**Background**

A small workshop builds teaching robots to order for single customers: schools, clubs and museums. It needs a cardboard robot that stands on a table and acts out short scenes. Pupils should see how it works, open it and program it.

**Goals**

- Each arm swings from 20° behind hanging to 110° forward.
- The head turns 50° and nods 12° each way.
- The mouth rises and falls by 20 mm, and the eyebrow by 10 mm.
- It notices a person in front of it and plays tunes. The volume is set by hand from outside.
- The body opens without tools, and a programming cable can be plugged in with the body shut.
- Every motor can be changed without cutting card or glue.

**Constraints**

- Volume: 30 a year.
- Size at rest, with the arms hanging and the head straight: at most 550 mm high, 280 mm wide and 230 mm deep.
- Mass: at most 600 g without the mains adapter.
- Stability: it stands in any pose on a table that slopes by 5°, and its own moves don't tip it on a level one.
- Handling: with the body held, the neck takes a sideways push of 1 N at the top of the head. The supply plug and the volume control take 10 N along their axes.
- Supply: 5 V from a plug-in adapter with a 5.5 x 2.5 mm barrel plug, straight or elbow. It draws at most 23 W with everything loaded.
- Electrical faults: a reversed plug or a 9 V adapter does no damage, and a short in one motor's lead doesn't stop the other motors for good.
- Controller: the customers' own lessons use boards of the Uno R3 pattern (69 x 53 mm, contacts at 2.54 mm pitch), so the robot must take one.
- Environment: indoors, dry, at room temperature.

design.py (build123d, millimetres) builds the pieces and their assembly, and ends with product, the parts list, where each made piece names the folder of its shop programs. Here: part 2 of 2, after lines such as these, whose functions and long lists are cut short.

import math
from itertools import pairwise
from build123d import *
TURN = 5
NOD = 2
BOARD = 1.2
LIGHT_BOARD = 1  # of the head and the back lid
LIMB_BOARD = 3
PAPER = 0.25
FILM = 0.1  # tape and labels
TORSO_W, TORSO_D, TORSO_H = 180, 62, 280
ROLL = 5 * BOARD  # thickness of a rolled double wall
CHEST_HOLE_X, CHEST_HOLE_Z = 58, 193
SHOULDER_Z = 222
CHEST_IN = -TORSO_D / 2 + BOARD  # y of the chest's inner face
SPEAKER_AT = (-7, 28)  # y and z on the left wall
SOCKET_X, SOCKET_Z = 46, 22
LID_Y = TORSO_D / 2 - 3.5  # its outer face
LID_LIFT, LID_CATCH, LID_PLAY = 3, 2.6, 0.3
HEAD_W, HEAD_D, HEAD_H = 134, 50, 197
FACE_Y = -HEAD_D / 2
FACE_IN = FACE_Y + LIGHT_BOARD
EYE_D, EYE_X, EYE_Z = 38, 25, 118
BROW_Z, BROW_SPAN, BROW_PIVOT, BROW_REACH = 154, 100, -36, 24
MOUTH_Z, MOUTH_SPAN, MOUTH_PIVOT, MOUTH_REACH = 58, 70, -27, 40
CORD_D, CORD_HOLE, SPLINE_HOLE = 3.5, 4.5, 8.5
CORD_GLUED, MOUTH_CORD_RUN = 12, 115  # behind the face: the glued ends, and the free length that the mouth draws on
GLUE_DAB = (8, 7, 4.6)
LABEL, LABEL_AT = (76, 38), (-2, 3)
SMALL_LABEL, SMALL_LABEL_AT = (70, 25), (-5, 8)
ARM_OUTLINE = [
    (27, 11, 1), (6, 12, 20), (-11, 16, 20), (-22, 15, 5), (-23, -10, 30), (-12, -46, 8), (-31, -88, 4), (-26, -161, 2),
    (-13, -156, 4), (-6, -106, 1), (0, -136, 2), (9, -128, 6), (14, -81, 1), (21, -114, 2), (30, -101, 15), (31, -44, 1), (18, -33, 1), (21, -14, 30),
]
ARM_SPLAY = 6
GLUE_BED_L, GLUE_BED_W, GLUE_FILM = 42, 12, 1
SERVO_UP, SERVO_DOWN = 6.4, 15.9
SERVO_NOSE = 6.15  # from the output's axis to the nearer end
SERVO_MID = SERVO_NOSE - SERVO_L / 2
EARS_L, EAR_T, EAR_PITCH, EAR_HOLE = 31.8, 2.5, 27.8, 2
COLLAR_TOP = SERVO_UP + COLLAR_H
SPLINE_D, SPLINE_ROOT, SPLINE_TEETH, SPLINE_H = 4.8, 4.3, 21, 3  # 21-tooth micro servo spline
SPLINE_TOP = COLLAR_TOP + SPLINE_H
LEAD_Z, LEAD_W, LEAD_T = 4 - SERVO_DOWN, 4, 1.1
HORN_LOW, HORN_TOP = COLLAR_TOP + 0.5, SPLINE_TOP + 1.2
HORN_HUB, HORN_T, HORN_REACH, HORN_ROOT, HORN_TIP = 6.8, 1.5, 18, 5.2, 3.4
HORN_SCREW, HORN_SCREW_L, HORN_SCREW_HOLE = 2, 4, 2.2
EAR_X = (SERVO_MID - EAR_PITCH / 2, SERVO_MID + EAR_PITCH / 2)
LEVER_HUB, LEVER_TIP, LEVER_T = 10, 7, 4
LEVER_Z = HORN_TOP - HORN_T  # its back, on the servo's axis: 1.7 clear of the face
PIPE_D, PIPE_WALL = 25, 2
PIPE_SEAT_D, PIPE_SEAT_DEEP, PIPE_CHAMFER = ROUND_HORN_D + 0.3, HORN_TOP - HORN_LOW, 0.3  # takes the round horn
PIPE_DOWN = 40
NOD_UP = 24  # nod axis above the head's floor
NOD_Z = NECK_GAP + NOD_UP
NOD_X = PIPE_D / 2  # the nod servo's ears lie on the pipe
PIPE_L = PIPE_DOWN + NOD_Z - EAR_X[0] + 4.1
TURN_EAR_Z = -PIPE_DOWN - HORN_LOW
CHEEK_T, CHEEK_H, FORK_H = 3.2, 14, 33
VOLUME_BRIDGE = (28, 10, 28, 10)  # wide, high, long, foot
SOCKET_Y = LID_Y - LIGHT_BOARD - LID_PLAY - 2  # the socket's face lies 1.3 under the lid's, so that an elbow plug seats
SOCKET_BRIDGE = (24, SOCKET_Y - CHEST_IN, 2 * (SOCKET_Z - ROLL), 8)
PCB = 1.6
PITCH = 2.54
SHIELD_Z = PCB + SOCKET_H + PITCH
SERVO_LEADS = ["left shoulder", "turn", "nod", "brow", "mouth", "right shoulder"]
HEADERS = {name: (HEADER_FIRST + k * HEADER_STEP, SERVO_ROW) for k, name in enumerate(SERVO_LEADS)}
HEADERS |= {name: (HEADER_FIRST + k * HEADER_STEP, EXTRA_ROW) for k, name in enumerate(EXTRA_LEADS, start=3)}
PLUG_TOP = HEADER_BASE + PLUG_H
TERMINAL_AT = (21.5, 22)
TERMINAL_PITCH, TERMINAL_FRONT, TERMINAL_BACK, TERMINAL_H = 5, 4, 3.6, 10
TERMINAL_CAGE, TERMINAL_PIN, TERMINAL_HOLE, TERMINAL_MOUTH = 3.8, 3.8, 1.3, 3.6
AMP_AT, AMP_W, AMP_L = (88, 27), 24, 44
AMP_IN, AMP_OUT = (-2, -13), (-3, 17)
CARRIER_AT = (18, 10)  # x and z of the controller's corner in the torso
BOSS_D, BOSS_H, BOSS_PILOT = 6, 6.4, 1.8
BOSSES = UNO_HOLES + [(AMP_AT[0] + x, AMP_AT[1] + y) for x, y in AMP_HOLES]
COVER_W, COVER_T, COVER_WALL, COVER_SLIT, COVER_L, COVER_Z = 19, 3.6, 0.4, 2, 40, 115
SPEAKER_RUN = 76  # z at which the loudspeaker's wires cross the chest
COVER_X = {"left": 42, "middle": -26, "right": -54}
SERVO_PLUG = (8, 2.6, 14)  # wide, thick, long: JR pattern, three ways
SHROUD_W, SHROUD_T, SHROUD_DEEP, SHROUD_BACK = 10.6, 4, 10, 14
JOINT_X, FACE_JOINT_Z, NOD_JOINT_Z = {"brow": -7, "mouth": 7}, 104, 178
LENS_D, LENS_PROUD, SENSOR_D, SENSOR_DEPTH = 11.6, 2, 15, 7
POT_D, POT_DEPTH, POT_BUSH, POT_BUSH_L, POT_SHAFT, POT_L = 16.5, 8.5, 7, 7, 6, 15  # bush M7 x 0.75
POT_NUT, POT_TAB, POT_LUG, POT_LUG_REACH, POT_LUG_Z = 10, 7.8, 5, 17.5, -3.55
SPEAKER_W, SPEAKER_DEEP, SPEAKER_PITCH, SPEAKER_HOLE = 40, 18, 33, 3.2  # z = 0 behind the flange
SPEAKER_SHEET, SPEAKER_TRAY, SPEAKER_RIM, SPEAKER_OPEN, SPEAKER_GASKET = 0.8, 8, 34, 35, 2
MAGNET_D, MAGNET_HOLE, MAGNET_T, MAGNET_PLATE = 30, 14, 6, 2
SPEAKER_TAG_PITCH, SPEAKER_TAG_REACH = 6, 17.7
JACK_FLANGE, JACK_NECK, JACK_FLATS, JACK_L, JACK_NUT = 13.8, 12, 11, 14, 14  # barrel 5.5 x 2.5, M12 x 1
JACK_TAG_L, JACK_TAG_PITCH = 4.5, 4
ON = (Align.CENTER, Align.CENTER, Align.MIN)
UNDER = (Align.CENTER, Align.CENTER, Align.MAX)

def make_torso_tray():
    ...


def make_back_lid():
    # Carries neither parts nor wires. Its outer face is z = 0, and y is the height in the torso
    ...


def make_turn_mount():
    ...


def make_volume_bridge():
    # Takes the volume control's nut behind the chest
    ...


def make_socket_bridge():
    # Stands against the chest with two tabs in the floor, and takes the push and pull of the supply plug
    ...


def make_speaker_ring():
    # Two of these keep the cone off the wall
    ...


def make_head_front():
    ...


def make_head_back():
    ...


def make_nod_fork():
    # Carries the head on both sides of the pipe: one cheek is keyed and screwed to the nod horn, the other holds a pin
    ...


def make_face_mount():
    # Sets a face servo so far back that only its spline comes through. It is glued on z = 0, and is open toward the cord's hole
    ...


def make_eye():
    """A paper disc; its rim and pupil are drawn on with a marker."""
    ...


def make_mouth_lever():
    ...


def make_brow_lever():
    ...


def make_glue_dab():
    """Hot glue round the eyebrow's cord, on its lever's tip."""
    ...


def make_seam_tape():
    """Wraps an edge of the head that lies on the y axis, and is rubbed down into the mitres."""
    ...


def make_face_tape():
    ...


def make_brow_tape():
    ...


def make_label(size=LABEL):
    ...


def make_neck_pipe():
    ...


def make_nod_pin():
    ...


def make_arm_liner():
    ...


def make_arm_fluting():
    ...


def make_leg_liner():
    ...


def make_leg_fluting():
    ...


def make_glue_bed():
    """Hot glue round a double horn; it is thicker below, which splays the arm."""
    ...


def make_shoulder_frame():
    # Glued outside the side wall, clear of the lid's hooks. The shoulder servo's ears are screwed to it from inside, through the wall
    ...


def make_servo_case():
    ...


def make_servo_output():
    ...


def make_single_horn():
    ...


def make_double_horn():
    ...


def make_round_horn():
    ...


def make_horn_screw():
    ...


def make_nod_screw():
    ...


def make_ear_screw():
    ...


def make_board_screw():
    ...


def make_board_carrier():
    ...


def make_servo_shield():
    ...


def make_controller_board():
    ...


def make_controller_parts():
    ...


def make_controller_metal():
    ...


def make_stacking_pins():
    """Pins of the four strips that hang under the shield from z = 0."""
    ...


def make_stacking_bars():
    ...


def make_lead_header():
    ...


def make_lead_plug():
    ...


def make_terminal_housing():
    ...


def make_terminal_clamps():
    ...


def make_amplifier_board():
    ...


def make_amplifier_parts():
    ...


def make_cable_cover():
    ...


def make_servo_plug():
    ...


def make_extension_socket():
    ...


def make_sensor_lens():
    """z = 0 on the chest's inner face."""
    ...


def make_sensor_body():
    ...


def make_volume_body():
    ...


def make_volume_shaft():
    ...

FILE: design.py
def make_volume_nut():
    with BuildPart() as nut:
        with BuildSketch(Plane.XY.offset(BOARD)):
            Circle(POT_NUT / 2 + 0.8)
        extrude(amount=0.5)
        with BuildSketch(Plane.XY.offset(BOARD + 0.5)):
            RegularPolygon(POT_NUT / 2, 6, major_radius=False, rotation=30)
        extrude(amount=2)
        Hole(POT_BUSH / 2)
    return nut.part


def make_speaker_frame():
    rim, floor, sheet = SPEAKER_RIM / 2, SPEAKER_RIM / 2 - 0.5, SPEAKER_SHEET
    with BuildPart() as frame:
        with BuildSketch(Plane.XZ):
            Polygon((0, -SPEAKER_TRAY), (floor, -SPEAKER_TRAY), (rim + sheet, 0), (rim, 0), (floor - sheet, sheet - SPEAKER_TRAY), (0, sheet - SPEAKER_TRAY), align=None)
        revolve(axis=Axis.Z)
        with Locations((0, 0, -SPEAKER_TRAY / 2)):
            with PolarLocations(rim, 4):  # windows behind the cone
                Box(rim, rim - 2, SPEAKER_TRAY / 2, mode=Mode.SUBTRACT)
        with BuildSketch():
            RectangleRounded(SPEAKER_W, SPEAKER_W, SPEAKER_HOLE)
            Circle(rim, mode=Mode.SUBTRACT)
            with GridLocations(SPEAKER_PITCH, SPEAKER_PITCH, 2, 2):
                Circle(SPEAKER_HOLE / 2, mode=Mode.SUBTRACT)
        extrude(amount=sheet)
        with Locations((0, 0, -SPEAKER_TRAY), (0, 0, MAGNET_PLATE - SPEAKER_DEEP)):
            Cylinder(MAGNET_D / 2 - 1, MAGNET_PLATE, align=UNDER)
        with Locations((0, 0, -SPEAKER_TRAY)):
            Cylinder(MAGNET_HOLE / 2 - 2, SPEAKER_DEEP - SPEAKER_TRAY, align=UNDER)  # the pole
    return frame.part


def make_speaker_magnet():
    with BuildPart() as magnet:
        with BuildSketch(Plane.XY.offset(-SPEAKER_TRAY - MAGNET_PLATE)):
            Circle(MAGNET_D / 2)
            Circle(MAGNET_HOLE / 2, mode=Mode.SUBTRACT)
        extrude(amount=-MAGNET_T)
        chamfer(magnet.edges().filter_by(GeomType.CIRCLE), 0.5)
    return magnet.part


def make_speaker_cone():
    edge, dome, low = SPEAKER_OPEN / 2 + 1, MAGNET_HOLE / 2 - 1.5, 3 - SPEAKER_TRAY
    with BuildPart() as cone:
        with BuildSketch(Plane.XZ):
            with BuildLine():
                for up in (0, PAPER):
                    Polyline((edge, SPEAKER_SHEET + up), (edge - 5, SPEAKER_SHEET + up), (dome, low + up))
                    TangentArc((0, low + up + dome / 3), (dome, low + up), tangent=(1, 0))
                Line((edge, SPEAKER_SHEET), (edge, SPEAKER_SHEET + PAPER))
                Line((0, low + dome / 3), (0, low + dome / 3 + PAPER))
            make_face()
        revolve(axis=Axis.Z)
        with BuildSketch(Plane.XY.offset(SPEAKER_SHEET)):  # the gasket that holds its edge down
            Circle(SPEAKER_W / 2 - 0.5)
            Circle(SPEAKER_OPEN / 2, mode=Mode.SUBTRACT)
        extrude(amount=SPEAKER_GASKET - SPEAKER_SHEET)
    return cone.part


def make_speaker_tags():
    root, back = MAGNET_D / 2 - 0.9, (Align.CENTER, Align.MAX, Align.MAX)
    with BuildPart() as tags:
        with Locations((0, -root, -SPEAKER_TRAY)):
            Box(SPEAKER_TAG_PITCH + 4, 2.8, 1, align=back)  # their fibre board
        with Locations((0, -root, -SPEAKER_TRAY - 1)):
            with GridLocations(SPEAKER_TAG_PITCH, 0, 2, 1):
                Box(2.4, SPEAKER_TAG_REACH - root, 0.5, align=back)
    return tags.part


def jack_section(play=0):
    with BuildSketch() as section:
        Circle((JACK_NECK + play) / 2)
        Rectangle(2 * JACK_NECK, JACK_FLATS + play, mode=Mode.INTERSECT)  # two flats keep it from turning
    return section.sketch


def make_socket_body():
    with BuildPart() as body:
        extrude(jack_section(), amount=-JACK_L)
        Cylinder(JACK_FLANGE / 2, 2, align=ON)
        chamfer(body.edges().group_by(Axis.Z)[-1], 0.5)
        with Locations((0, 0, 2)):
            Hole(3.15, 10)
    return body.part


def make_socket_contacts():
    with BuildPart() as metal:
        with Locations((0, 0, -8)):
            Cylinder(1.225, 9, align=ON)
        with Locations(*((0, k * JACK_TAG_PITCH, -JACK_L) for k in (-1, 0, 1))):
            Box(2.2, 0.4, JACK_TAG_L, align=UNDER)
    return metal.part


def make_socket_nut():
    with BuildPart() as nut:
        with BuildSketch(Plane.XY.offset(-BOARD)):
            RegularPolygon(JACK_NUT / 2, 6, major_radius=False, rotation=30)
            Circle(JACK_NECK / 2, mode=Mode.SUBTRACT)
        extrude(amount=-4.3)
    return nut.part


# ---------------------------------------------------------------- places


def facing(origin, x, z):
    return Plane(origin, x, z).location


RIGHT, LEFT = -1, 1  # the robot's own sides, along x
legs_at = Pos(0, -TORSO_D / 2)
torso_at = Pos(Z=LIMB_BOARD)
lid_at = torso_at * facing((0, LID_Y, 0), (1, 0, 0), (0, -1, 0))
top_at = torso_at * Pos(Z=TORSO_H)
neck_at = top_at * Rot(Z=TURN)
head_at = neck_at * Pos(Z=NOD_Z) * Rot(X=NOD) * Pos(Z=-NOD_UP)
face_at = head_at * facing((0, FACE_Y, 0), (1, 0, 0), (0, -1, 0))


def face_servo(pivot, height):
    return head_at * facing((pivot, FACE_IN + COLLAR_TOP, height), (0, 0, -1), (0, -1, 0))


def shoulder_servo(side):
    return torso_at * facing((side * (TORSO_W / 2 - BOARD - EAR_T), SERVO_MID, SHOULDER_Z), (0, -1, 0), (side, 0, 0))


servo_at = {
    "right shoulder": shoulder_servo(RIGHT),
    "left shoulder": shoulder_servo(LEFT),
    "turn": top_at * Pos(Z=TURN_EAR_Z),
    "nod": neck_at * facing((NOD_X, 0, NOD_Z), (0, 0, -1), (1, 0, 0)),
    "mouth": face_servo(MOUTH_PIVOT, MOUTH_Z),
    "brow": face_servo(BROW_PIVOT, BROW_Z),
}
horn_angle = {"right shoulder": 0, "left shoulder": 180, "turn": TURN, "nod": 90 + NOD, "mouth": 90, "brow": 90}
horn_at = {name: place * Rot(Z=horn_angle[name]) for name, place in servo_at.items()}
under_ears, over_ears = Rot(X=180), Pos(Z=EAR_T)
ear_screw_at = [servo_at[name] * Pos(X=x) * side for name, side in (
    ("right shoulder", under_ears), ("left shoulder", under_ears), ("turn", under_ears), ("nod", over_ears), ("mouth", under_ears), ("brow", under_ears)) for x in EAR_X]
nod_pin_at = head_at * facing((PIPE_WALL + 0.5 - PIPE_D / 2, 0, NOD_UP), (0, 1, 0), (-1, 0, 0))
bed_at = {side: horn_at[name] * Pos(Z=HORN_TOP + GLUE_FILM) * Rot(X=-ARM_SPLAY) for side, name in ((RIGHT, "right shoulder"), (LEFT, "left shoulder"))}
arm_at = {RIGHT: bed_at[RIGHT] * Pos(Z=LIMB_BOARD) * Rot(Y=180), LEFT: bed_at[LEFT]}
top_liner = Pos(Z=LIMB_BOARD - PAPER)

carrier_at = torso_at * facing((CARRIER_AT[0], CHEST_IN, CARRIER_AT[1]), (-1, 0, 0), (0, 1, 0))
controller_at = carrier_at * Pos(Z=BOSS_H)
amplifier_at = controller_at * Pos(*AMP_AT)
shield_at = controller_at * Pos(Z=SHIELD_Z)
header_at = {name: shield_at * Pos(*spot, PCB) for name, spot in HEADERS.items()}
amplifier_plug_at = amplifier_at * Pos(*AMP_IN, PCB)
terminal_at = shield_at * Pos(*TERMINAL_AT, PCB) * Rot(Z=-90)
sensor_at = torso_at * facing((-CHEST_HOLE_X, CHEST_IN, CHEST_HOLE_Z), (1, 0, 0), (0, -1, 0))
volume_at = torso_at * facing((CHEST_HOLE_X, CHEST_IN + VOLUME_BRIDGE[1], CHEST_HOLE_Z), (1, 0, 0), (0, -1, 0))
ring_at = torso_at * facing((TORSO_W / 2 - BOARD, *SPEAKER_AT), (0, -1, 0), (1, 0, 0))  # the loudspeaker's tags point up
speaker_at = ring_at * Pos(Z=-2 * BOARD - SPEAKER_GASKET)
socket_at = torso_at * facing((SOCKET_X, SOCKET_Y, SOCKET_Z), (1, 0, 0), (0, 1, 0))
joint_at = {name: head_at * Pos(x, FACE_IN + SHROUD_T / 2, FACE_JOINT_Z) for name, x in JOINT_X.items()}
joint_at["nod"] = torso_at * Pos(COVER_X["middle"] + LEAD_W / 2, CHEST_IN + SHROUD_T / 2, NOD_JOINT_Z)
COVER_Y = CHEST_IN + COVER_T / 2


# ---------------------------------------------------------------- cords and leads, the leads

X, Y, Z = Vector(1, 0, 0), Vector(0, 1, 0), Vector(0, 0, 1)


def spot(place, point=(0, 0, 0)):
    return [round(v, 2) for v in (place * Pos(*point)).position]


def heading(place, way=Z):
    return [round(v, 5) for v in (place * Pos(way)).position - place.position]


def via(body, place, point, way):
    """A point of a cable on that body, given in the frame place."""
    return [body, spot(place, point), heading(place, Vector(way).normalized())]


def cord(body, height, span, pivot, reach, run=0):
    """Mask elastic: out of one hole in the face, over the lever, and into the other hole. It is glued to the lever's tip, and by both ends to the inside of the face.
    With a run, it slides in the far hole and goes on up the inside of the face, free for that length."""
    high, behind, turn = LEVER_Z + LEVER_T - COLLAR_TOP - LIGHT_BOARD + CORD_D / 2 + 0.1, -LIGHT_BOARD - CORD_D / 2 - 0.1, CORD_D + 1
    tip, landing = Vector(pivot + reach - LEVER_TIP / 2, height, high), Vector(span / 2 - CORD_D, height, CORD_D / 2 + 0.3)
    near, far, onward = Vector(-span / 2, height, -LIGHT_BOARD / 2), Vector(span / 2, height, -LIGHT_BOARD / 2), Y if run else X
    inside = lambda hole, way, length: Vector(hole.X, hole.Y, behind) + way * length
    through = [
        *(via("head", face_at, inside(near, -X, length), X) for length in (CORD_GLUED, turn)),
        via("head", face_at, near, Z),
        via("head", face_at, (pivot - LEVER_HUB / 2, height, high), X),
        via(body, face_at, tip, X),
        via("head", face_at, landing, landing - tip),
        via("head", face_at, far, -Z),
        *(via("head", face_at, inside(far, onward, length), onward) for length in (turn, run + CORD_GLUED)),
    ]
    return {"d": CORD_D, "finish": "white fabric cord", "through": through}


def wire(d, colour, *through):
    return {"d": d, "finish": f"{colour} plastic", "through": list(through)}


def flat(body, place, point, way, across, pitch=LEAD_T + 0.1):
    """A point of a flat lead: its signal, supply and ground wires lie side by side along across."""
    return [via(body, place, Vector(point) + across * (k * pitch), way) for k in (1, 0, -1)]


def lead(*points, colours=("orange", "red", "brown")):
    return [wire(LEAD_T, colour, *through) for colour, through in zip(colours, zip(*points))]


def from_servo(name, body, across=Y):
    return flat(body, servo_at[name], (SERVO_NOSE - 1, 0, LEAD_Z), X, across)


def at_plug(place, way):
    return flat("torso", place, (0, 0, PLUG_TOP - 1), way, Y, PITCH)


def into_joint(name, body):
    return flat(body, joint_at[name], (0, 0, SERVO_PLUG[2] - 1), -Z, X, PITCH)


def from_joint(name, body):
    return flat(body, joint_at[name], (0, 0, 1 - SHROUD_BACK), -Z, X, PITCH)


def to_shield(name, cover, lane, *start, **more):
    """A lead that runs down its lane of a cable cover and over the shield into its plug."""
    x = COVER_X[cover] + lane * LEAD_W
    down = [flat("torso", torso_at, (x, COVER_Y, z), -Z, X) for z in (COVER_Z + COVER_L + 3, COVER_Z - 3)]
    if cover == "middle" and name != "nod":  # it passes over the nod's extension socket
        down.insert(0, flat("torso", torso_at, (x, CHEST_IN + SHROUD_T + 2, NOD_JOINT_Z - SHROUD_BACK + 2), -Z, X))
    arch = (0, 12, PLUG_TOP + 8) if name in SERVO_LEADS else (0, 16, PLUG_TOP + 14)
    return lead(*start, *down, flat("torso", header_at[name], arch, -Y, -X), at_plug(header_at[name], -Z), **more)


def down_the_neck(layer):
    """Down the pipe, out of its notch, and on in a loose loop behind the turn servo that lets the neck turn."""
    apart, aside = layer * (LEAD_T + 0.4), -(3 + layer) * LEAD_W
    return [
        flat("neck", neck_at, (0, apart - 1, -ROLL), -Z, X),
        flat("neck", neck_at, (0, PIPE_D / 2, PIPE_SEAT_DEEP - PIPE_DOWN + 5 + apart), Y, X),
        flat("torso", top_at, (aside / 2, 20 + apart, TURN_EAR_Z - 8), -Z, X),
        flat("torso", top_at, (aside - 2 * LEAD_W, 0, TURN_EAR_Z - SERVO_DOWN - 8 - 4 * apart), -Y, X),
    ]


def into_the_pipe(layer):
    """In a bow that lets the head nod, into the top of the pipe and past the nod servo's floor."""
    x, y = (NOD_X - SERVO_DOWN - PIPE_D / 2 + PIPE_WALL) / 2 + 1, (2 * layer - 3) * (LEAD_W - 1)
    return [*(flat("neck", neck_at, (x, y, z), -Z, X) for z in (PIPE_L - PIPE_DOWN + 3, NOD_Z - 2 * SERVO_NOSE)), *down_the_neck(layer)]


def shoulder_lead(name, cover, side):
    bow = flat("torso", servo_at[name], (SERVO_NOSE + 9, 0, LEAD_Z - 10), -Z, Y)
    return to_shield(name, cover, -side / 2, from_servo(name, "torso"), bow, flat("torso", torso_at, (side * 38, COVER_Y + 4, CHEST_HOLE_Z), -Z, X))


if __name__ == "__main__":
    arm_liner, arm_fluting, leg_liner = make_arm_liner(), make_arm_fluting(), make_leg_liner()
    glue_bed, shoulder_frame = make_glue_bed(), make_shoulder_frame()
    servo_case, servo_output, horn_screw = make_servo_case(), make_servo_output(), make_horn_screw()
    single_horn, double_horn = make_single_horn(), make_double_horn()
    face_mount, ear_screw, speaker_ring = make_face_mount(), make_ear_screw(), make_speaker_ring()
    eye, seam_tape, cable_cover, board_screw = make_eye(), make_seam_tape(), make_cable_cover(), make_board_screw()
    lead_header, lead_plug, servo_plug, extension_socket = make_lead_header(), make_lead_plug(), make_servo_plug(), make_extension_socket()
    assembly = Compound(children=[
        *[legs_at * ply * leg_liner for ply in (Pos(), top_liner)],  # Leg liner
        legs_at * make_leg_fluting(),  # Leg fluting-1
        torso_at * make_torso_tray(),  # Torso tray-1
        lid_at * make_back_lid(),  # Back lid-1
        top_at * make_turn_mount(),  # Turn mount-1
        *[place * servo_case for place in servo_at.values()],  # Servo case
        *[place * servo_output for place in horn_at.values()],  # Servo output
        *[place * Pos(Z=HORN_TOP) * horn_screw for name, place in horn_at.items() if name != "nod"],  # Horn screw
        horn_at["nod"] * Pos(Z=HORN_TOP - HORN_T + CHEEK_T) * make_nod_screw(),  # Nod screw-1
        *[place * ear_screw for place in ear_screw_at],  # Ear screw
        *[horn_at[name] * double_horn for name in ("right shoulder", "left shoulder", "nod")],  # Double horn
        *[horn_at[name] * single_horn for name in ("mouth", "brow")],  # Single horn
        horn_at["turn"] * make_round_horn(),  # Round horn-1
        *[horn_at[name] * glue_bed for name in ("right shoulder", "left shoulder")],  # Glue bed
        *[shoulder_servo(side) * shoulder_frame for side in (RIGHT, LEFT)],  # Shoulder frame
        *[place * ply * arm_liner for place in arm_at.values() for ply in (Pos(), top_liner)],  # Arm liner
        *[place * arm_fluting for place in arm_at.values()],  # Arm fluting
        neck_at * Pos(Z=-PIPE_DOWN) * make_neck_pipe(),  # Neck pipe-1
        head_at * make_head_front(),  # Head front-1
        head_at * make_head_back(),  # Head back-1
        head_at * make_nod_fork(),  # Nod fork-1
        nod_pin_at * make_nod_pin(),  # Nod pin-1
        *[servo_at[name] * Pos(Z=COLLAR_TOP) * Rot(X=180) * face_mount for name in ("mouth", "brow")],  # Face mount
        horn_at["mouth"] * Pos(Z=LEVER_Z) * make_mouth_lever(),  # Mouth lever-1
        horn_at["brow"] * Pos(Z=LEVER_Z) * make_brow_lever(),  # Brow lever-1
        horn_at["brow"] * Pos(BROW_REACH - GLUE_DAB[0] / 2, 0, LEVER_Z + LEVER_T) * make_glue_dab(),  # Glue dab-1
        *[face_at * Pos(side * EYE_X, EYE_Z) * eye for side in (RIGHT, LEFT)],  # Eye
        face_at * make_face_tape(),  # Face tape-1
        face_at * Pos(Z=FILM) * make_brow_tape(),  # Brow tape-1
        *[head_at * Pos(Z=HEAD_H / 2) * Rot(flip, 0, spin) * Pos(HEAD_W / 2, 0, HEAD_H / 2) * seam_tape for flip in (0, 180) for spin in (0, 180)],  # Seam tape
        head_at * Pos(*LABEL_AT, HEAD_H) * make_label(),  # Label-1
        head_at * Pos(*SMALL_LABEL_AT, HEAD_H + FILM) * make_label(SMALL_LABEL),  # Small label-1
        carrier_at * make_board_carrier(),  # Board carrier-1
        controller_at * make_controller_board(),  # Controller board-1
        controller_at * make_controller_parts(),  # Controller parts-1
        controller_at * make_controller_metal(),  # Controller metal-1
        amplifier_at * make_amplifier_board(),  # Amplifier board-1
        amplifier_at * make_amplifier_parts(),  # Amplifier parts-1
        *[controller_at * Pos(x, y, PCB) * board_screw for x, y in BOSSES],  # Board screw
        shield_at * make_servo_shield(),  # Servo shield-1
        shield_at * make_stacking_bars(),  # Stacking bars-1
        shield_at * make_stacking_pins(),  # Stacking pins-1
        *[place * lead_header for place in header_at.values()],  # Lead header
        *[place * lead_plug for place in (*header_at.values(), amplifier_plug_at)],  # Lead plug
        *[place * servo_plug for place in joint_at.values()],  # Servo plug
        *[place * extension_socket for place in joint_at.values()],  # Extension socket
        terminal_at * make_terminal_housing(),  # Terminal housing-1
        terminal_at * make_terminal_clamps(),  # Terminal clamps-1
        *[torso_at * Pos(x, COVER_Y, COVER_Z) * cable_cover for x in COVER_X.values()],  # Cable cover
        sensor_at * make_sensor_lens(),  # Sensor lens-1
        sensor_at * make_sensor_body(),  # Sensor body-1
        volume_at * Rot(Y=180) * make_volume_bridge(),  # Volume bridge-1
        volume_at * make_volume_body(),  # Volume body-1
        volume_at * make_volume_shaft(),  # Volume shaft-1
        volume_at * make_volume_nut(),  # Volume nut-1
        *[ring_at * Pos(Z=-k * BOARD) * speaker_ring for k in (1, 2)],  # Speaker ring
        speaker_at * make_speaker_frame(),  # Speaker frame-1
        speaker_at * make_speaker_magnet(),  # Speaker magnet-1
        speaker_at * make_speaker_cone(),  # Speaker cone-1
        speaker_at * make_speaker_tags(),  # Speaker tags-1
        socket_at * make_socket_bridge(),  # Socket bridge-1
        socket_at * make_socket_body(),  # Socket body-1
        socket_at * make_socket_contacts(),  # Socket contacts-1
        socket_at * make_socket_nut(),  # Socket nut-1
    ])

    def made(folder, material, finish):
        return {"folder": folder, "material": material, "finish": finish}

    def bought(name, material, finish, grams, **more):
        return {"bought": name, "material": material, "finish": finish, "grams": grams, **more}

    def thread(male, d, pitch, start, end):
        return [{"male": male, "d": d, "pitch": pitch, "from": [0, 0, start], "to": [0, 0, end]}]

    def copies(name, *numbers):
        return [f"{name}-{n}" for n in numbers]

    def put(what, place, way, travel):
        return {"put": [what] if isinstance(what, str) else what, "from": heading(place, way), "travel": travel}

    def first(*what):
        return {"put": list(what)}

    def servo(name):
        n = list(servo_at).index(name) + 1
        return [f"Servo case-{n}", f"Servo output-{n}"]

    def screw_on(name):
        n = [other for other in servo_at if other != "nod"].index(name) + 1
        return put(f"Horn screw-{n}", servo_at[name], Z, PIPE_L + 20 if name == "turn" else 20)

    def screw_ears(name):
        n = 2 * list(servo_at).index(name)
        return put(copies("Ear screw", n + 1, n + 2), ear_screw_at[n], Z, 25)

    def moves(what, place, *path):
        return {"put": [what], "path": [heading(place, way) for way in path]}

    def hinge(name, on, moves, low, high, way=Z):
        return {"name": name, "type": "hinge", "on": on, "moves": moves, "at": spot(servo_at[name], (0, 0, COLLAR_TOP)), "axis": heading(servo_at[name], way), "range": [low, high]}

    def arm_steps(side, n, inner, outer):
        name = "right shoulder" if side == RIGHT else "left shoulder"
        return [
            {"group": name, "steps": [
                first(f"Arm liner-{outer}"),
                put(f"Arm fluting-{n}", bed_at[side], -Z, 10),
                put(f"Arm liner-{inner}", bed_at[side], -Z, 10),
                {"put": [f"Glue bed-{n}"], "in_place": "poured"},
                put(f"Double horn-{n}", servo_at[name], -Z, 15),
            ]},
            put(f"@{name}", servo_at[name], Z, 30),
            screw_on(name),
        ]

    def face_steps(name, n):
        return [
            put(f"Face mount-{n}", head_at, Y, 60),
            put(servo(name), head_at, Y, 60),
            screw_ears(name),
            {"group": name, "steps": [first(f"{name.title()} lever-1"), put(f"Single horn-{n}", face_at, -Z, 15)]},
            put(f"@{name}", face_at, Z, 20),
            screw_on(name),
        ]

    TORSO_BROWN, HEAD_BROWN, LIMB_BROWN, TAPE_BROWN = "#c4a385 card", "#c6a577 card", "#b48f6c card", "#c09d68 plastic"
    SERVO = "hobby servo micro 12 g, metal gears 320:1, 4.8 V, 0.18 N m, 0.7 A at stall, lead 250"
    CONTROLLER = "microcontroller board Arduino Uno R3, 5 V"
    AMPLIFIER = "audio amplifier module 5 V, 1 W into 8 ohm"
    SENSOR = "infrared motion sensor module AM312, 5 V"
    POT = "volume potentiometer 10k logarithmic, body 16, bush M7"
    SPEAKER = "full-range loudspeaker 40 x 40 x 18, 8 ohm, 3 W"
    JACK = "panel DC jack for a 5.5 x 2.5 plug, thread M12, 5 A"
    TERMINAL = "screw terminal for boards, two ways at 5 mm, 10 A"
    STRIPS = "set of stacking strips for an Uno R3 shield, 6, 8, 8 and 10 pins"
    headers, plugs = copies("Lead header", *range(1, 10)), copies("Lead plug", *range(1, 11))
    board_screws, covers = copies("Board screw", *range(1, 7)), copies("Cable cover", 1, 2, 3)

    product = {
        "name": "Cardboard robot actor",
        "yearly": 30,
        "pieces": {
            "Torso tray": made("torso_tray", "card", TORSO_BROWN),
            "Back lid": {**made("back_lid", "card", TORSO_BROWN), "flexible": True},
            "Head front": made("head_front", "card", HEAD_BROWN),
            "Head back": made("head_back", "card", HEAD_BROWN),
            "Arm liner": made("arm_liner", "card", LIMB_BROWN),
            "Arm fluting": made("arm_fluting", "card", LIMB_BROWN),
            "Leg liner": made("leg_liner", "card", LIMB_BROWN),
            "Leg fluting": made("leg_fluting", "card", LIMB_BROWN),
            "Volume bridge": made("volume_bridge", "card", TORSO_BROWN),
            "Socket bridge": made("socket_bridge", "card", TORSO_BROWN),
            "Speaker ring": made("speaker_ring", "card", TORSO_BROWN),
            "Eye": made("eye", "card", "white card"),
            "Neck pipe": made("neck_pipe", "PVC", "white plastic"),
            "Mouth lever": made("mouth_lever", "PLA", "#e4e0d4 plastic"),
            "Brow lever": made("brow_lever", "PLA", "#e4e0d4 plastic"),
            "Turn mount": made("turn_mount", "PLA", "black plastic"),
            "Nod fork": made("nod_fork", "PLA", "black plastic"),
            "Face mount": made("face_mount", "PLA", "#e4e0d4 plastic"),
            "Shoulder frame": made("shoulder_frame", "PLA", "#e4e0d4 plastic"),
            "Board carrier": made("board_carrier", "PLA", "#e4e0d4 plastic"),
            "Servo shield": made("servo_shield", "FR4", "green"),
            "Servo case": bought(SERVO, "PC", "#4a4640 plastic", 11.3),
            "Servo output": bought(SERVO, "brass", "brass", 0.7, threads=thread(False, HORN_SCREW, 0.4, SPLINE_TOP, SPLINE_TOP - HORN_SCREW_L)),
            "Single horn": bought("servo horn, one arm, 21-tooth spline", "PA6", "white plastic", 0.2),
            "Double horn": bought("servo horn, two arms, 21-tooth spline", "PA6", "white plastic", 0.3),
            "Round horn": bought("servo horn, round, 21-tooth spline", "PA6", "white plastic", 0.9),
            "Horn screw": {"bought": "ISO7045 M2x4"},
            "Nod screw": {"bought": "ISO7045 M2x6"},
            "Ear screw": {"bought": "TAPPING 2x8"},
            "Nod pin": {"bought": "ISO2338 3x16"},
            "Board screw": {"bought": "TAPPING 2.2x6.5"},
            # The hot glue is EVA
            "Glue bed": bought("hot-melt adhesive resin", "resin", "#d6c58e plastic", 0.8),
            "Glue dab": bought("hot-melt adhesive resin, one dab", "resin", "#e6dfb8 plastic", 0.1),
            "Seam tape": bought("self-adhesive film tape, removable", "PET", TAPE_BROWN, 0.1),
            "Face tape": bought("self-adhesive packing tape, wide", "PET", TAPE_BROWN, 0.15),
            "Brow tape": bought("self-adhesive clear tape 24 mm", "PET", "#c8a988 plastic", 0.05),
            "Label": bought("self-adhesive label 76 x 38", "paper", "#e6e4e6 card", 0.25),
            "Small label": bought("self-adhesive label 70 x 25", "paper", "white card", 0.15),
            "Controller board": bought(CONTROLLER, "FR4", "#0b7285 plastic", 12),
            "Controller parts": bought(CONTROLLER, "PBT-GF30", "black plastic", 8),
            "Controller metal": bought(CONTROLLER, "tinned steel", "nickel", 5),
            "Amplifier board": bought(AMPLIFIER, "FR4", "#b3261e plastic", 3),
            "Amplifier parts": bought(AMPLIFIER, "PBT-GF30", "black plastic", 3),
            "Stacking bars": bought(STRIPS, "PBT-GF30", "black plastic", 0.6),
            "Stacking pins": bought(STRIPS, "brass, gold flash", "gold", 1.3),
            "Lead header": bought("keyed pin header KK 254, 3 ways, 4 A", "brass in PA6", "white plastic", 0.35),
            "Lead plug": bought("keyed crimp plug KK 254, 3 ways, 4 A", "PA6", "black plastic", 0.5),
            "Servo plug": bought("crimp plug of a servo lead, JR pattern, 3 ways, 3 A", "PA6", "black plastic", 0.35),
            "Extension socket": bought("socket of a servo extension lead, JR pattern, 3 ways, 3 A", "brass in PA6", "black plastic", 0.8),
            "Terminal housing": bought(TERMINAL, "PA6", "green plastic", 0.52),
            "Terminal clamps": bought(TERMINAL, "brass, tinned", "tin", 1.24),
            "Cable cover": bought("split braided cable sleeve 12 mm", "PET", "black plastic", 0.4),
            "Sensor lens": bought(SENSOR, "HDPE", "#d5dfe6 plastic", 0.3),

            "Sensor body": bought(SENSOR, "ABS", "black plastic", 1.5),
            "Volume body": bought(POT, "zinc steel", "zinc steel", 6.5, threads=thread(True, POT_BUSH, 0.75, 1, POT_BUSH_L)),
            "Volume shaft": bought(POT, "aluminium", "aluminium", 1.6),
            "Volume nut": bought(POT, "nickel brass", "nickel", 0.8, threads=thread(False, POT_BUSH, 0.75, BOARD, BOARD + 2.5)),
            "Speaker frame": bought(SPEAKER, "zinc steel", "zinc steel", 27),
            "Speaker magnet": bought(SPEAKER, "hard ferrite", "black ferrite", 16),
            "Speaker cone": bought(SPEAKER, "paper", "black paper", 0.8),
            "Speaker tags": bought(SPEAKER, "tinned brass on fibre board", "tin", 0.38),
            "Socket body": bought(JACK, "pa6, glass-filled", "black plastic", 2, threads=thread(True, JACK_NECK, 1, -JACK_L, 0)),
            "Socket contacts": bought(JACK, "brass, nickel-plated", "nickel", 0.55),
            "Socket nut": bought(JACK, "brass, nickel-plated", "nickel", 2.1, threads=thread(False, JACK_NECK, 1, -BOARD - 4.3, -BOARD)),
        },
        "bodies": {
            "torso": ["Torso tray-1"],
            "right arm": ["Servo output-1", "Horn screw-1", "Double horn-1", "Glue bed-1", "Arm fluting-1", *copies("Arm liner", 1, 2)],
            "left arm": ["Servo output-2", "Horn screw-2", "Double horn-2", "Glue bed-2", "Arm fluting-2", *copies("Arm liner", 3, 4)],
            "neck": ["Servo output-3", "Horn screw-3", "Round horn-1", "Neck pipe-1", "Servo case-4", *copies("Ear screw", 7, 8)],
            "head": ["Servo output-4", "Nod screw-1", "Double horn-3", "Nod fork-1", "Nod pin-1", "Head front-1", "Head back-1",
                     *copies("Face mount", 1, 2), *copies("Servo case", 5, 6), *copies("Ear screw", 9, 10, 11, 12),
                     *copies("Eye", 1, 2), "Face tape-1", "Brow tape-1", *copies("Seam tape", 1, 2, 3, 4), "Label-1", "Small label-1",
                     *copies("Servo plug", 1, 2), *copies("Extension socket", 1, 2)],
            "mouth lever": ["Servo output-5", "Horn screw-4", "Single horn-1", "Mouth lever-1"],
            "brow lever": ["Servo output-6", "Horn screw-5", "Single horn-2", "Brow lever-1", "Glue dab-1"],
            "volume shaft": ["Volume shaft-1"],
        },
        "joins": [
            *([ply, "Leg fluting-1", "glue"] for ply in copies("Leg liner", 1, 2)),
            *([f"Arm liner-{n}", f"Arm fluting-{(n + 1) // 2}", "glue"] for n in (1, 2, 3, 4)),
            *([part, "Torso tray-1", "glue"] for part in ("Leg liner-2", "Turn mount-1", "Board carrier-1", "Sensor body-1", "Volume bridge-1", "Socket bridge-1",
                                                          "Speaker ring-1", "Extension socket-3", *covers, *copies("Shoulder frame", 1, 2))),
            *([part, "Head front-1", "glue"] for part in ("Nod fork-1", "Face tape-1", *copies("Face mount", 1, 2), *copies("Extension socket", 1, 2), *copies("Eye", 1, 2), *copies("Seam tape", 1, 2, 3, 4))),
            *([part, "Head back-1", "glue"] for part in ("Label-1", *copies("Seam tape", 1, 2, 3, 4))),
            *([*pair, "glue"] for pair in (
                ("Small label-1", "Label-1"), ("Brow tape-1", "Face tape-1"),
                ("Glue bed-1", "Arm liner-2"), ("Glue bed-1", "Double horn-1"), ("Glue bed-2", "Arm liner-3"), ("Glue bed-2", "Double horn-2"),
                ("Round horn-1", "Neck pipe-1"), ("Nod pin-1", "Nod fork-1"),
                ("Single horn-1", "Mouth lever-1"), ("Single horn-2", "Brow lever-1"), ("Glue dab-1", "Brow lever-1"),
                ("Speaker ring-2", "Speaker ring-1"), ("Speaker cone-1", "Speaker ring-2"),
            )),
            # The lid stands on the floor; its tongues and hooks lock it both ways until it is lifted against its weight and the friction of its sprung flaps
            ["Back lid-1", "Torso tray-1", "rests"],
            *([part, "Controller board-1", "solder"] for part in ("Controller parts-1", "Controller metal-1")),
            *([part, "Servo shield-1", "solder"] for part in ("Stacking pins-1", *headers, "Terminal clamps-1")),
            ["Stacking pins-1", "Controller parts-1", "press"],
            *([f"Servo plug-{n}", f"Extension socket-{n}", "press"] for n in (1, 2, 3)),
            *([plug, header, "press"] for plug, header in zip(plugs, (*headers, "Amplifier parts-1"))),
        ],
        # A servo turns 180 degrees: the arms go on 50 degrees forward with their servos centred, the other links at mid range.
        "joints": [
            hinge("right shoulder", "torso", "right arm", -30, 130),
            hinge("left shoulder", "torso", "left arm", -30, 130, -Z),
            hinge("turn", "torso", "neck", -60 - TURN, 60 - TURN),
            hinge("nod", "neck", "head", -15 - NOD, 15 - NOD),
            hinge("mouth", "head", "mouth lever", -40, 40),
            hinge("brow", "head", "brow lever", -40, 40),
            {"name": "volume", "type": "hinge", "on": "torso", "moves": "volume shaft", "at": spot(volume_at), "axis": heading(volume_at, -Z), "range": [-150, 150], "holds_by": ["Volume shaft-1", "Volume body-1"]},
        ],
        # Each servo stalls at 0.18 N m, or at 0.16 behind its resistor, is rated at 0.06, and runs free at 500 degrees a second.
        # The controller ramps the nod to 150 degrees a second at most, and the shoulders to 250: any faster, they could rock the robot on its seat.
        "drives": [{"joint": name, "by": servo(name), "rated": 0.06, "peak": 0.16, "speed": {"nod": 150, "right shoulder": 250, "left shoulder": 250}.get(name, 500), "brake": False} for name in servo_at],
        "tools": [{"on": f"Arm fluting-{n}", "at": spot(arm_at[side], (*ARM_OUTLINE[7][:2], LIMB_BOARD / 2)), "payload_kg": 0} for n, side in ((1, RIGHT), (2, LEFT))],
        # Supply: a mains adapter of 5 V, 6 A, which limits its own current; by the socket (5 A) and two wires of 1 mm2 to the shield's terminal.
        #   Two MOSFETs there stay off for a reversed plug and for more than 6 V. All loads at once take 4.2 A.
        # Servo rail, 5 V: six servos (0.64 A each at stall, each behind a 1 ohm wirewound resistor), and the amplifier (0.3 A) with the motion sensor. Each of these seven branches
        #   has a resettable fuse that holds 0.75 A and trips at 1.5 A.
        # Logic rail, 4.7 V, 0.05 A: the controller, behind an eighth fuse, a Schottky diode and 220 uF of its own.
        #   USB feeds only this rail, and stands above it, so it neither drives the servos nor is fed back.
        # Each servo holds its own driver and potentiometer, and has a lead of three wires (pulse, 5 V, ground) to its header on the shield:
        #   left shoulder D12, turn D10, nod D9, brow D6, mouth D4, right shoulder D2. The leads of nod, mouth and brow run through the neck pipe,
        #   and are lengthened by extension leads: mouth and brow unplug in the head, nod in the torso. They are threaded down the open pipe
        #   before the nod servo goes in; past that servo a plug still has 6 mm. Spare length is left out
        # The motion sensor's lead goes to A3. The tune leaves A0, passes the shield's filter and the volume control, and goes on to the amplifier and the loudspeaker.
        # There is no brake, fan or stop button: pulling the plug cuts all drives.
        # The first two are the cords of mouth and brow: hollow knitted mask elastic that pulls 2 N at most at twice its length, fitted 5 % stretched.
        #   At 40 degrees the mouth's lever draws 16 mm out of 140 free: 0.7 N with the friction in the hole, 0.025 N m. The brow's asks 0.005 N m.
        "cables": [
            cord("mouth lever", MOUTH_Z, MOUTH_SPAN, MOUTH_PIVOT, MOUTH_REACH, MOUTH_CORD_RUN),
            cord("brow lever", BROW_Z, BROW_SPAN, BROW_PIVOT, BROW_REACH),
            *shoulder_lead("right shoulder", "right", RIGHT),
            *shoulder_lead("left shoulder", "left", LEFT),
            *to_shield("turn", "middle", 1.5, from_servo("turn", "torso", -Y), flat("torso", servo_at["turn"], (18, -4, LEAD_Z - 14), -Z, -Y)),
            *lead(from_servo("nod", "neck"), *down_the_neck(0), into_joint("nod", "torso")),
            *to_shield("nod", "middle", 0.5, from_joint("nod", "torso")),
            *lead(from_servo("brow", "head"), flat("head", head_at, (-20, -6, BROW_Z - 22), (1, -0.5, -0.3), (X + 2 * Y).normalized()), into_joint("brow", "head")),
            *to_shield("brow", "middle", -0.5, from_joint("brow", "head"), flat("head", head_at, (-7, -12, MOUTH_Z + 14), (0, 1, -1), X), *into_the_pipe(1)),
            *lead(from_servo("mouth", "head"), flat("head", head_at, (MOUTH_PIVOT + 2, 8, MOUTH_Z - 16), Y, X), flat("head", head_at, (MOUTH_PIVOT + 10, 16, MOUTH_Z + 20), Z, X),
                  flat("head", head_at, (4, -4, FACE_JOINT_Z + 28), -Y, X), into_joint("mouth", "head")),
            *to_shield("mouth", "middle", -1.5, from_joint("mouth", "head"), flat("head", head_at, (2, -4, MOUTH_Z + 18), (0, 1, -0.5), X), *into_the_pipe(2)),
            *to_shield("sensor", "right", -0.5, flat("torso", sensor_at, (0, -1.5, -SENSOR_DEPTH - 10.5), -Z, X, PITCH), flat("torso", sensor_at, (2, -9, -25), -Y, X),
                       colours=("red", "orange", "brown")),
            *to_shield("volume", "left", 0.5, flat("torso", volume_at, (0, 1 - POT_LUG_REACH, POT_LUG_Z), -Y, X, POT_LUG)),
            *lead(at_plug(header_at["amplifier"], Z), flat("torso", header_at["amplifier"], (12, -5, PLUG_TOP + 10), X, Y), at_plug(amplifier_plug_at, -Z)),
            *(wire(1.2, colour, via("torso", speaker_at, (k * SPEAKER_TAG_PITCH / 2, 0.5 - SPEAKER_TAG_REACH, -SPEAKER_TRAY - 1.2), -Y),
                   *(via("torso", torso_at, (x, COVER_Y, SPEAKER_RUN + k), -X) for x in (COVER_X["left"], COVER_X["right"])),
                   via("torso", amplifier_at, (AMP_OUT[0] + k * TERMINAL_PITCH / 2, AMP_OUT[1] + 2, PCB + TERMINAL_MOUTH), -Y)) for k, colour in ((1, "red"), (-1, "black"))),
            *(wire(2.2, colour, via("torso", socket_at, (0, tag * JACK_TAG_PITCH, -JACK_L - JACK_TAG_L + 1), -Z),
                   via("torso", socket_at, (0, tag * JACK_TAG_PITCH - 13, -JACK_L - JACK_TAG_L - 13 - 3 * tag), -Y),
                   via("torso", socket_at, (-SOCKET_BRIDGE[0] / 2, tag * JACK_TAG_PITCH - 25, -JACK_L - JACK_TAG_L - 7 - 3 * tag), -X),
                   via("torso", terminal_at, (k * TERMINAL_PITCH / 2, -10, TERMINAL_MOUTH), Y),
                   via("torso", terminal_at, (k * TERMINAL_PITCH / 2, -2, TERMINAL_MOUTH), Y)) for k, tag, colour in ((-1, 0, "red"), (1, -1, "black"))),
        ],
        "order": [
            first("Leg liner-1"),
            put("Leg fluting-1", legs_at, Z, 10),
            put("Leg liner-2", legs_at, Z, 10),
            put("Torso tray-1", torso_at, Z, 20),
            {"group": "boards", "steps": [
                first("Board carrier-1"),
                put(["Controller board-1", "Controller parts-1", "Controller metal-1"], carrier_at, Z, 20),
                put(["Amplifier board-1", "Amplifier parts-1"], carrier_at, Z, 20),
                put(board_screws, carrier_at, Z, 30),
                {"group": "shield", "steps": [
                    first("Servo shield-1"),
                    put(["Stacking bars-1", "Stacking pins-1"], shield_at, -Z, 10),
                    put(headers, shield_at, Z, 10),
                    put(["Terminal housing-1", "Terminal clamps-1"], shield_at, Z, 20),
                ]},
                put("@shield", carrier_at, Z, 25),
            ]},
            put("@boards", torso_at, Y, 80),
            put([*covers, "Extension socket-3"], torso_at, Y, 80),
            {"group": "loudspeaker", "steps": [
                first("Speaker frame-1", "Speaker magnet-1", "Speaker cone-1", "Speaker tags-1"),
                put("Speaker ring-2", speaker_at, Z, 10),
                put("Speaker ring-1", speaker_at, Z, 10),
            ]},
            {"put": ["@loudspeaker"], "path": [[-5, 0, 0], [0, 80, 0]]},
            {"group": "socket", "steps": [first("Socket bridge-1"), put(["Socket body-1", "Socket contacts-1"], socket_at, Z, 25), put("Socket nut-1", socket_at, -Z, 50)]},
            moves("@socket", torso_at, Z * LID_LIFT, Y * 80),
            put(["Sensor lens-1", "Sensor body-1"], torso_at, Y, 80),
            {"group": "volume", "steps": [first("Volume bridge-1"), put(["Volume body-1", "Volume shaft-1"], volume_at, -Z, 25), put("Volume nut-1", volume_at, Z, 20)]},
            put("@volume", torso_at, Y, 80),
            *(put(f"Shoulder frame-{n}", servo_at[name], Z, 20) for n, name in ((1, "right shoulder"), (2, "left shoulder"))),
            *({"put": servo(name), "path": [[-side * 25, 0, 0], [0, 80, 0]]} for name, side in (("right shoulder", RIGHT), ("left shoulder", LEFT))),
            screw_ears("right shoulder"),
            screw_ears("left shoulder"),
            {"group": "turn", "steps": [first("Turn mount-1"), put(servo("turn"), top_at, -Z, 25), screw_ears("turn")]},
            moves("@turn", torso_at, -Z * 2, Y * 80),
            *arm_steps(RIGHT, 1, 2, 1),
            *arm_steps(LEFT, 2, 3, 4),
            {"group": "neck", "steps": [first("Neck pipe-1"), put("Round horn-1", neck_at, -Z, 15)]},
            put("@neck", neck_at, Z, PIPE_DOWN + 20),
            screw_on("turn"),
            put(servo("nod"), neck_at, Y, 30),
            screw_ears("nod"),
            {"group": "fork", "steps": [first("Nod fork-1"), put("Double horn-3", head_at, -X, 15)]},
            moves("@fork", head_at, X * SPLINE_H, -Y * 50),
            put("Nod screw-1", head_at, X, 20),
            put("Nod pin-1", head_at, -X, 25),
            {"group": "head", "steps": [
                first("Head front-1"),
                put("Face tape-1", face_at, Z, 10),
                put("Brow tape-1", face_at, Z, 10),
                put(copies("Eye", 1, 2), face_at, Z, 10),
                *face_steps("mouth", 1),
                *face_steps("brow", 2),
                {"put": ["Glue dab-1"], "in_place": "poured"},
                put(copies("Extension socket", 1, 2), head_at, Y, 60),
                put(copies("Servo plug", 1, 2), head_at, Z, 12),
            ]},
            moves("@head", head_at, -Z * 1.5, -Y * 70),
            put("Head back-1", head_at, Y, 70),
            put(copies("Seam tape", 1, 3), head_at, X, 25),
            put(copies("Seam tape", 2, 4), head_at, -X, 25),
            put("Label-1", head_at, Z, 10),
            put("Small label-1", head_at, Z, 10),
            put(plugs, torso_at, Y, 60),
            put("Servo plug-3", torso_at, Z, 12),
            moves("Back lid-1", torso_at, Z * LID_LIFT, Y * 70),
        ],
        "show": [
            {"move": {"turn": -45, "brow": 35}, "seconds": 0.9},
            {"move": {"right shoulder": 125, "nod": -12, "mouth": -35}, "seconds": 1},
            {"move": {"right shoulder": 80, "nod": 10, "mouth": 10}, "seconds": 0.6},
            {"move": {"right shoulder": 125, "nod": -8, "mouth": -35}, "seconds": 0.6},
            {"move": {"right shoulder": -20, "left shoulder": 120, "turn": 40, "brow": -30, "mouth": 30, "nod": 8}, "seconds": 1.3},
            {"move": {"right shoulder": 100, "left shoulder": 100, "turn": -5, "brow": 35, "mouth": -35, "nod": -12}, "seconds": 1},
            {"move": {"right shoulder": 0, "left shoulder": 0, "turn": 0, "brow": 0, "mouth": 0, "nod": 0}, "seconds": 0.9},
        ],
        "spec": {"grams": 435, "volts": 5, "watts": 21},
    }
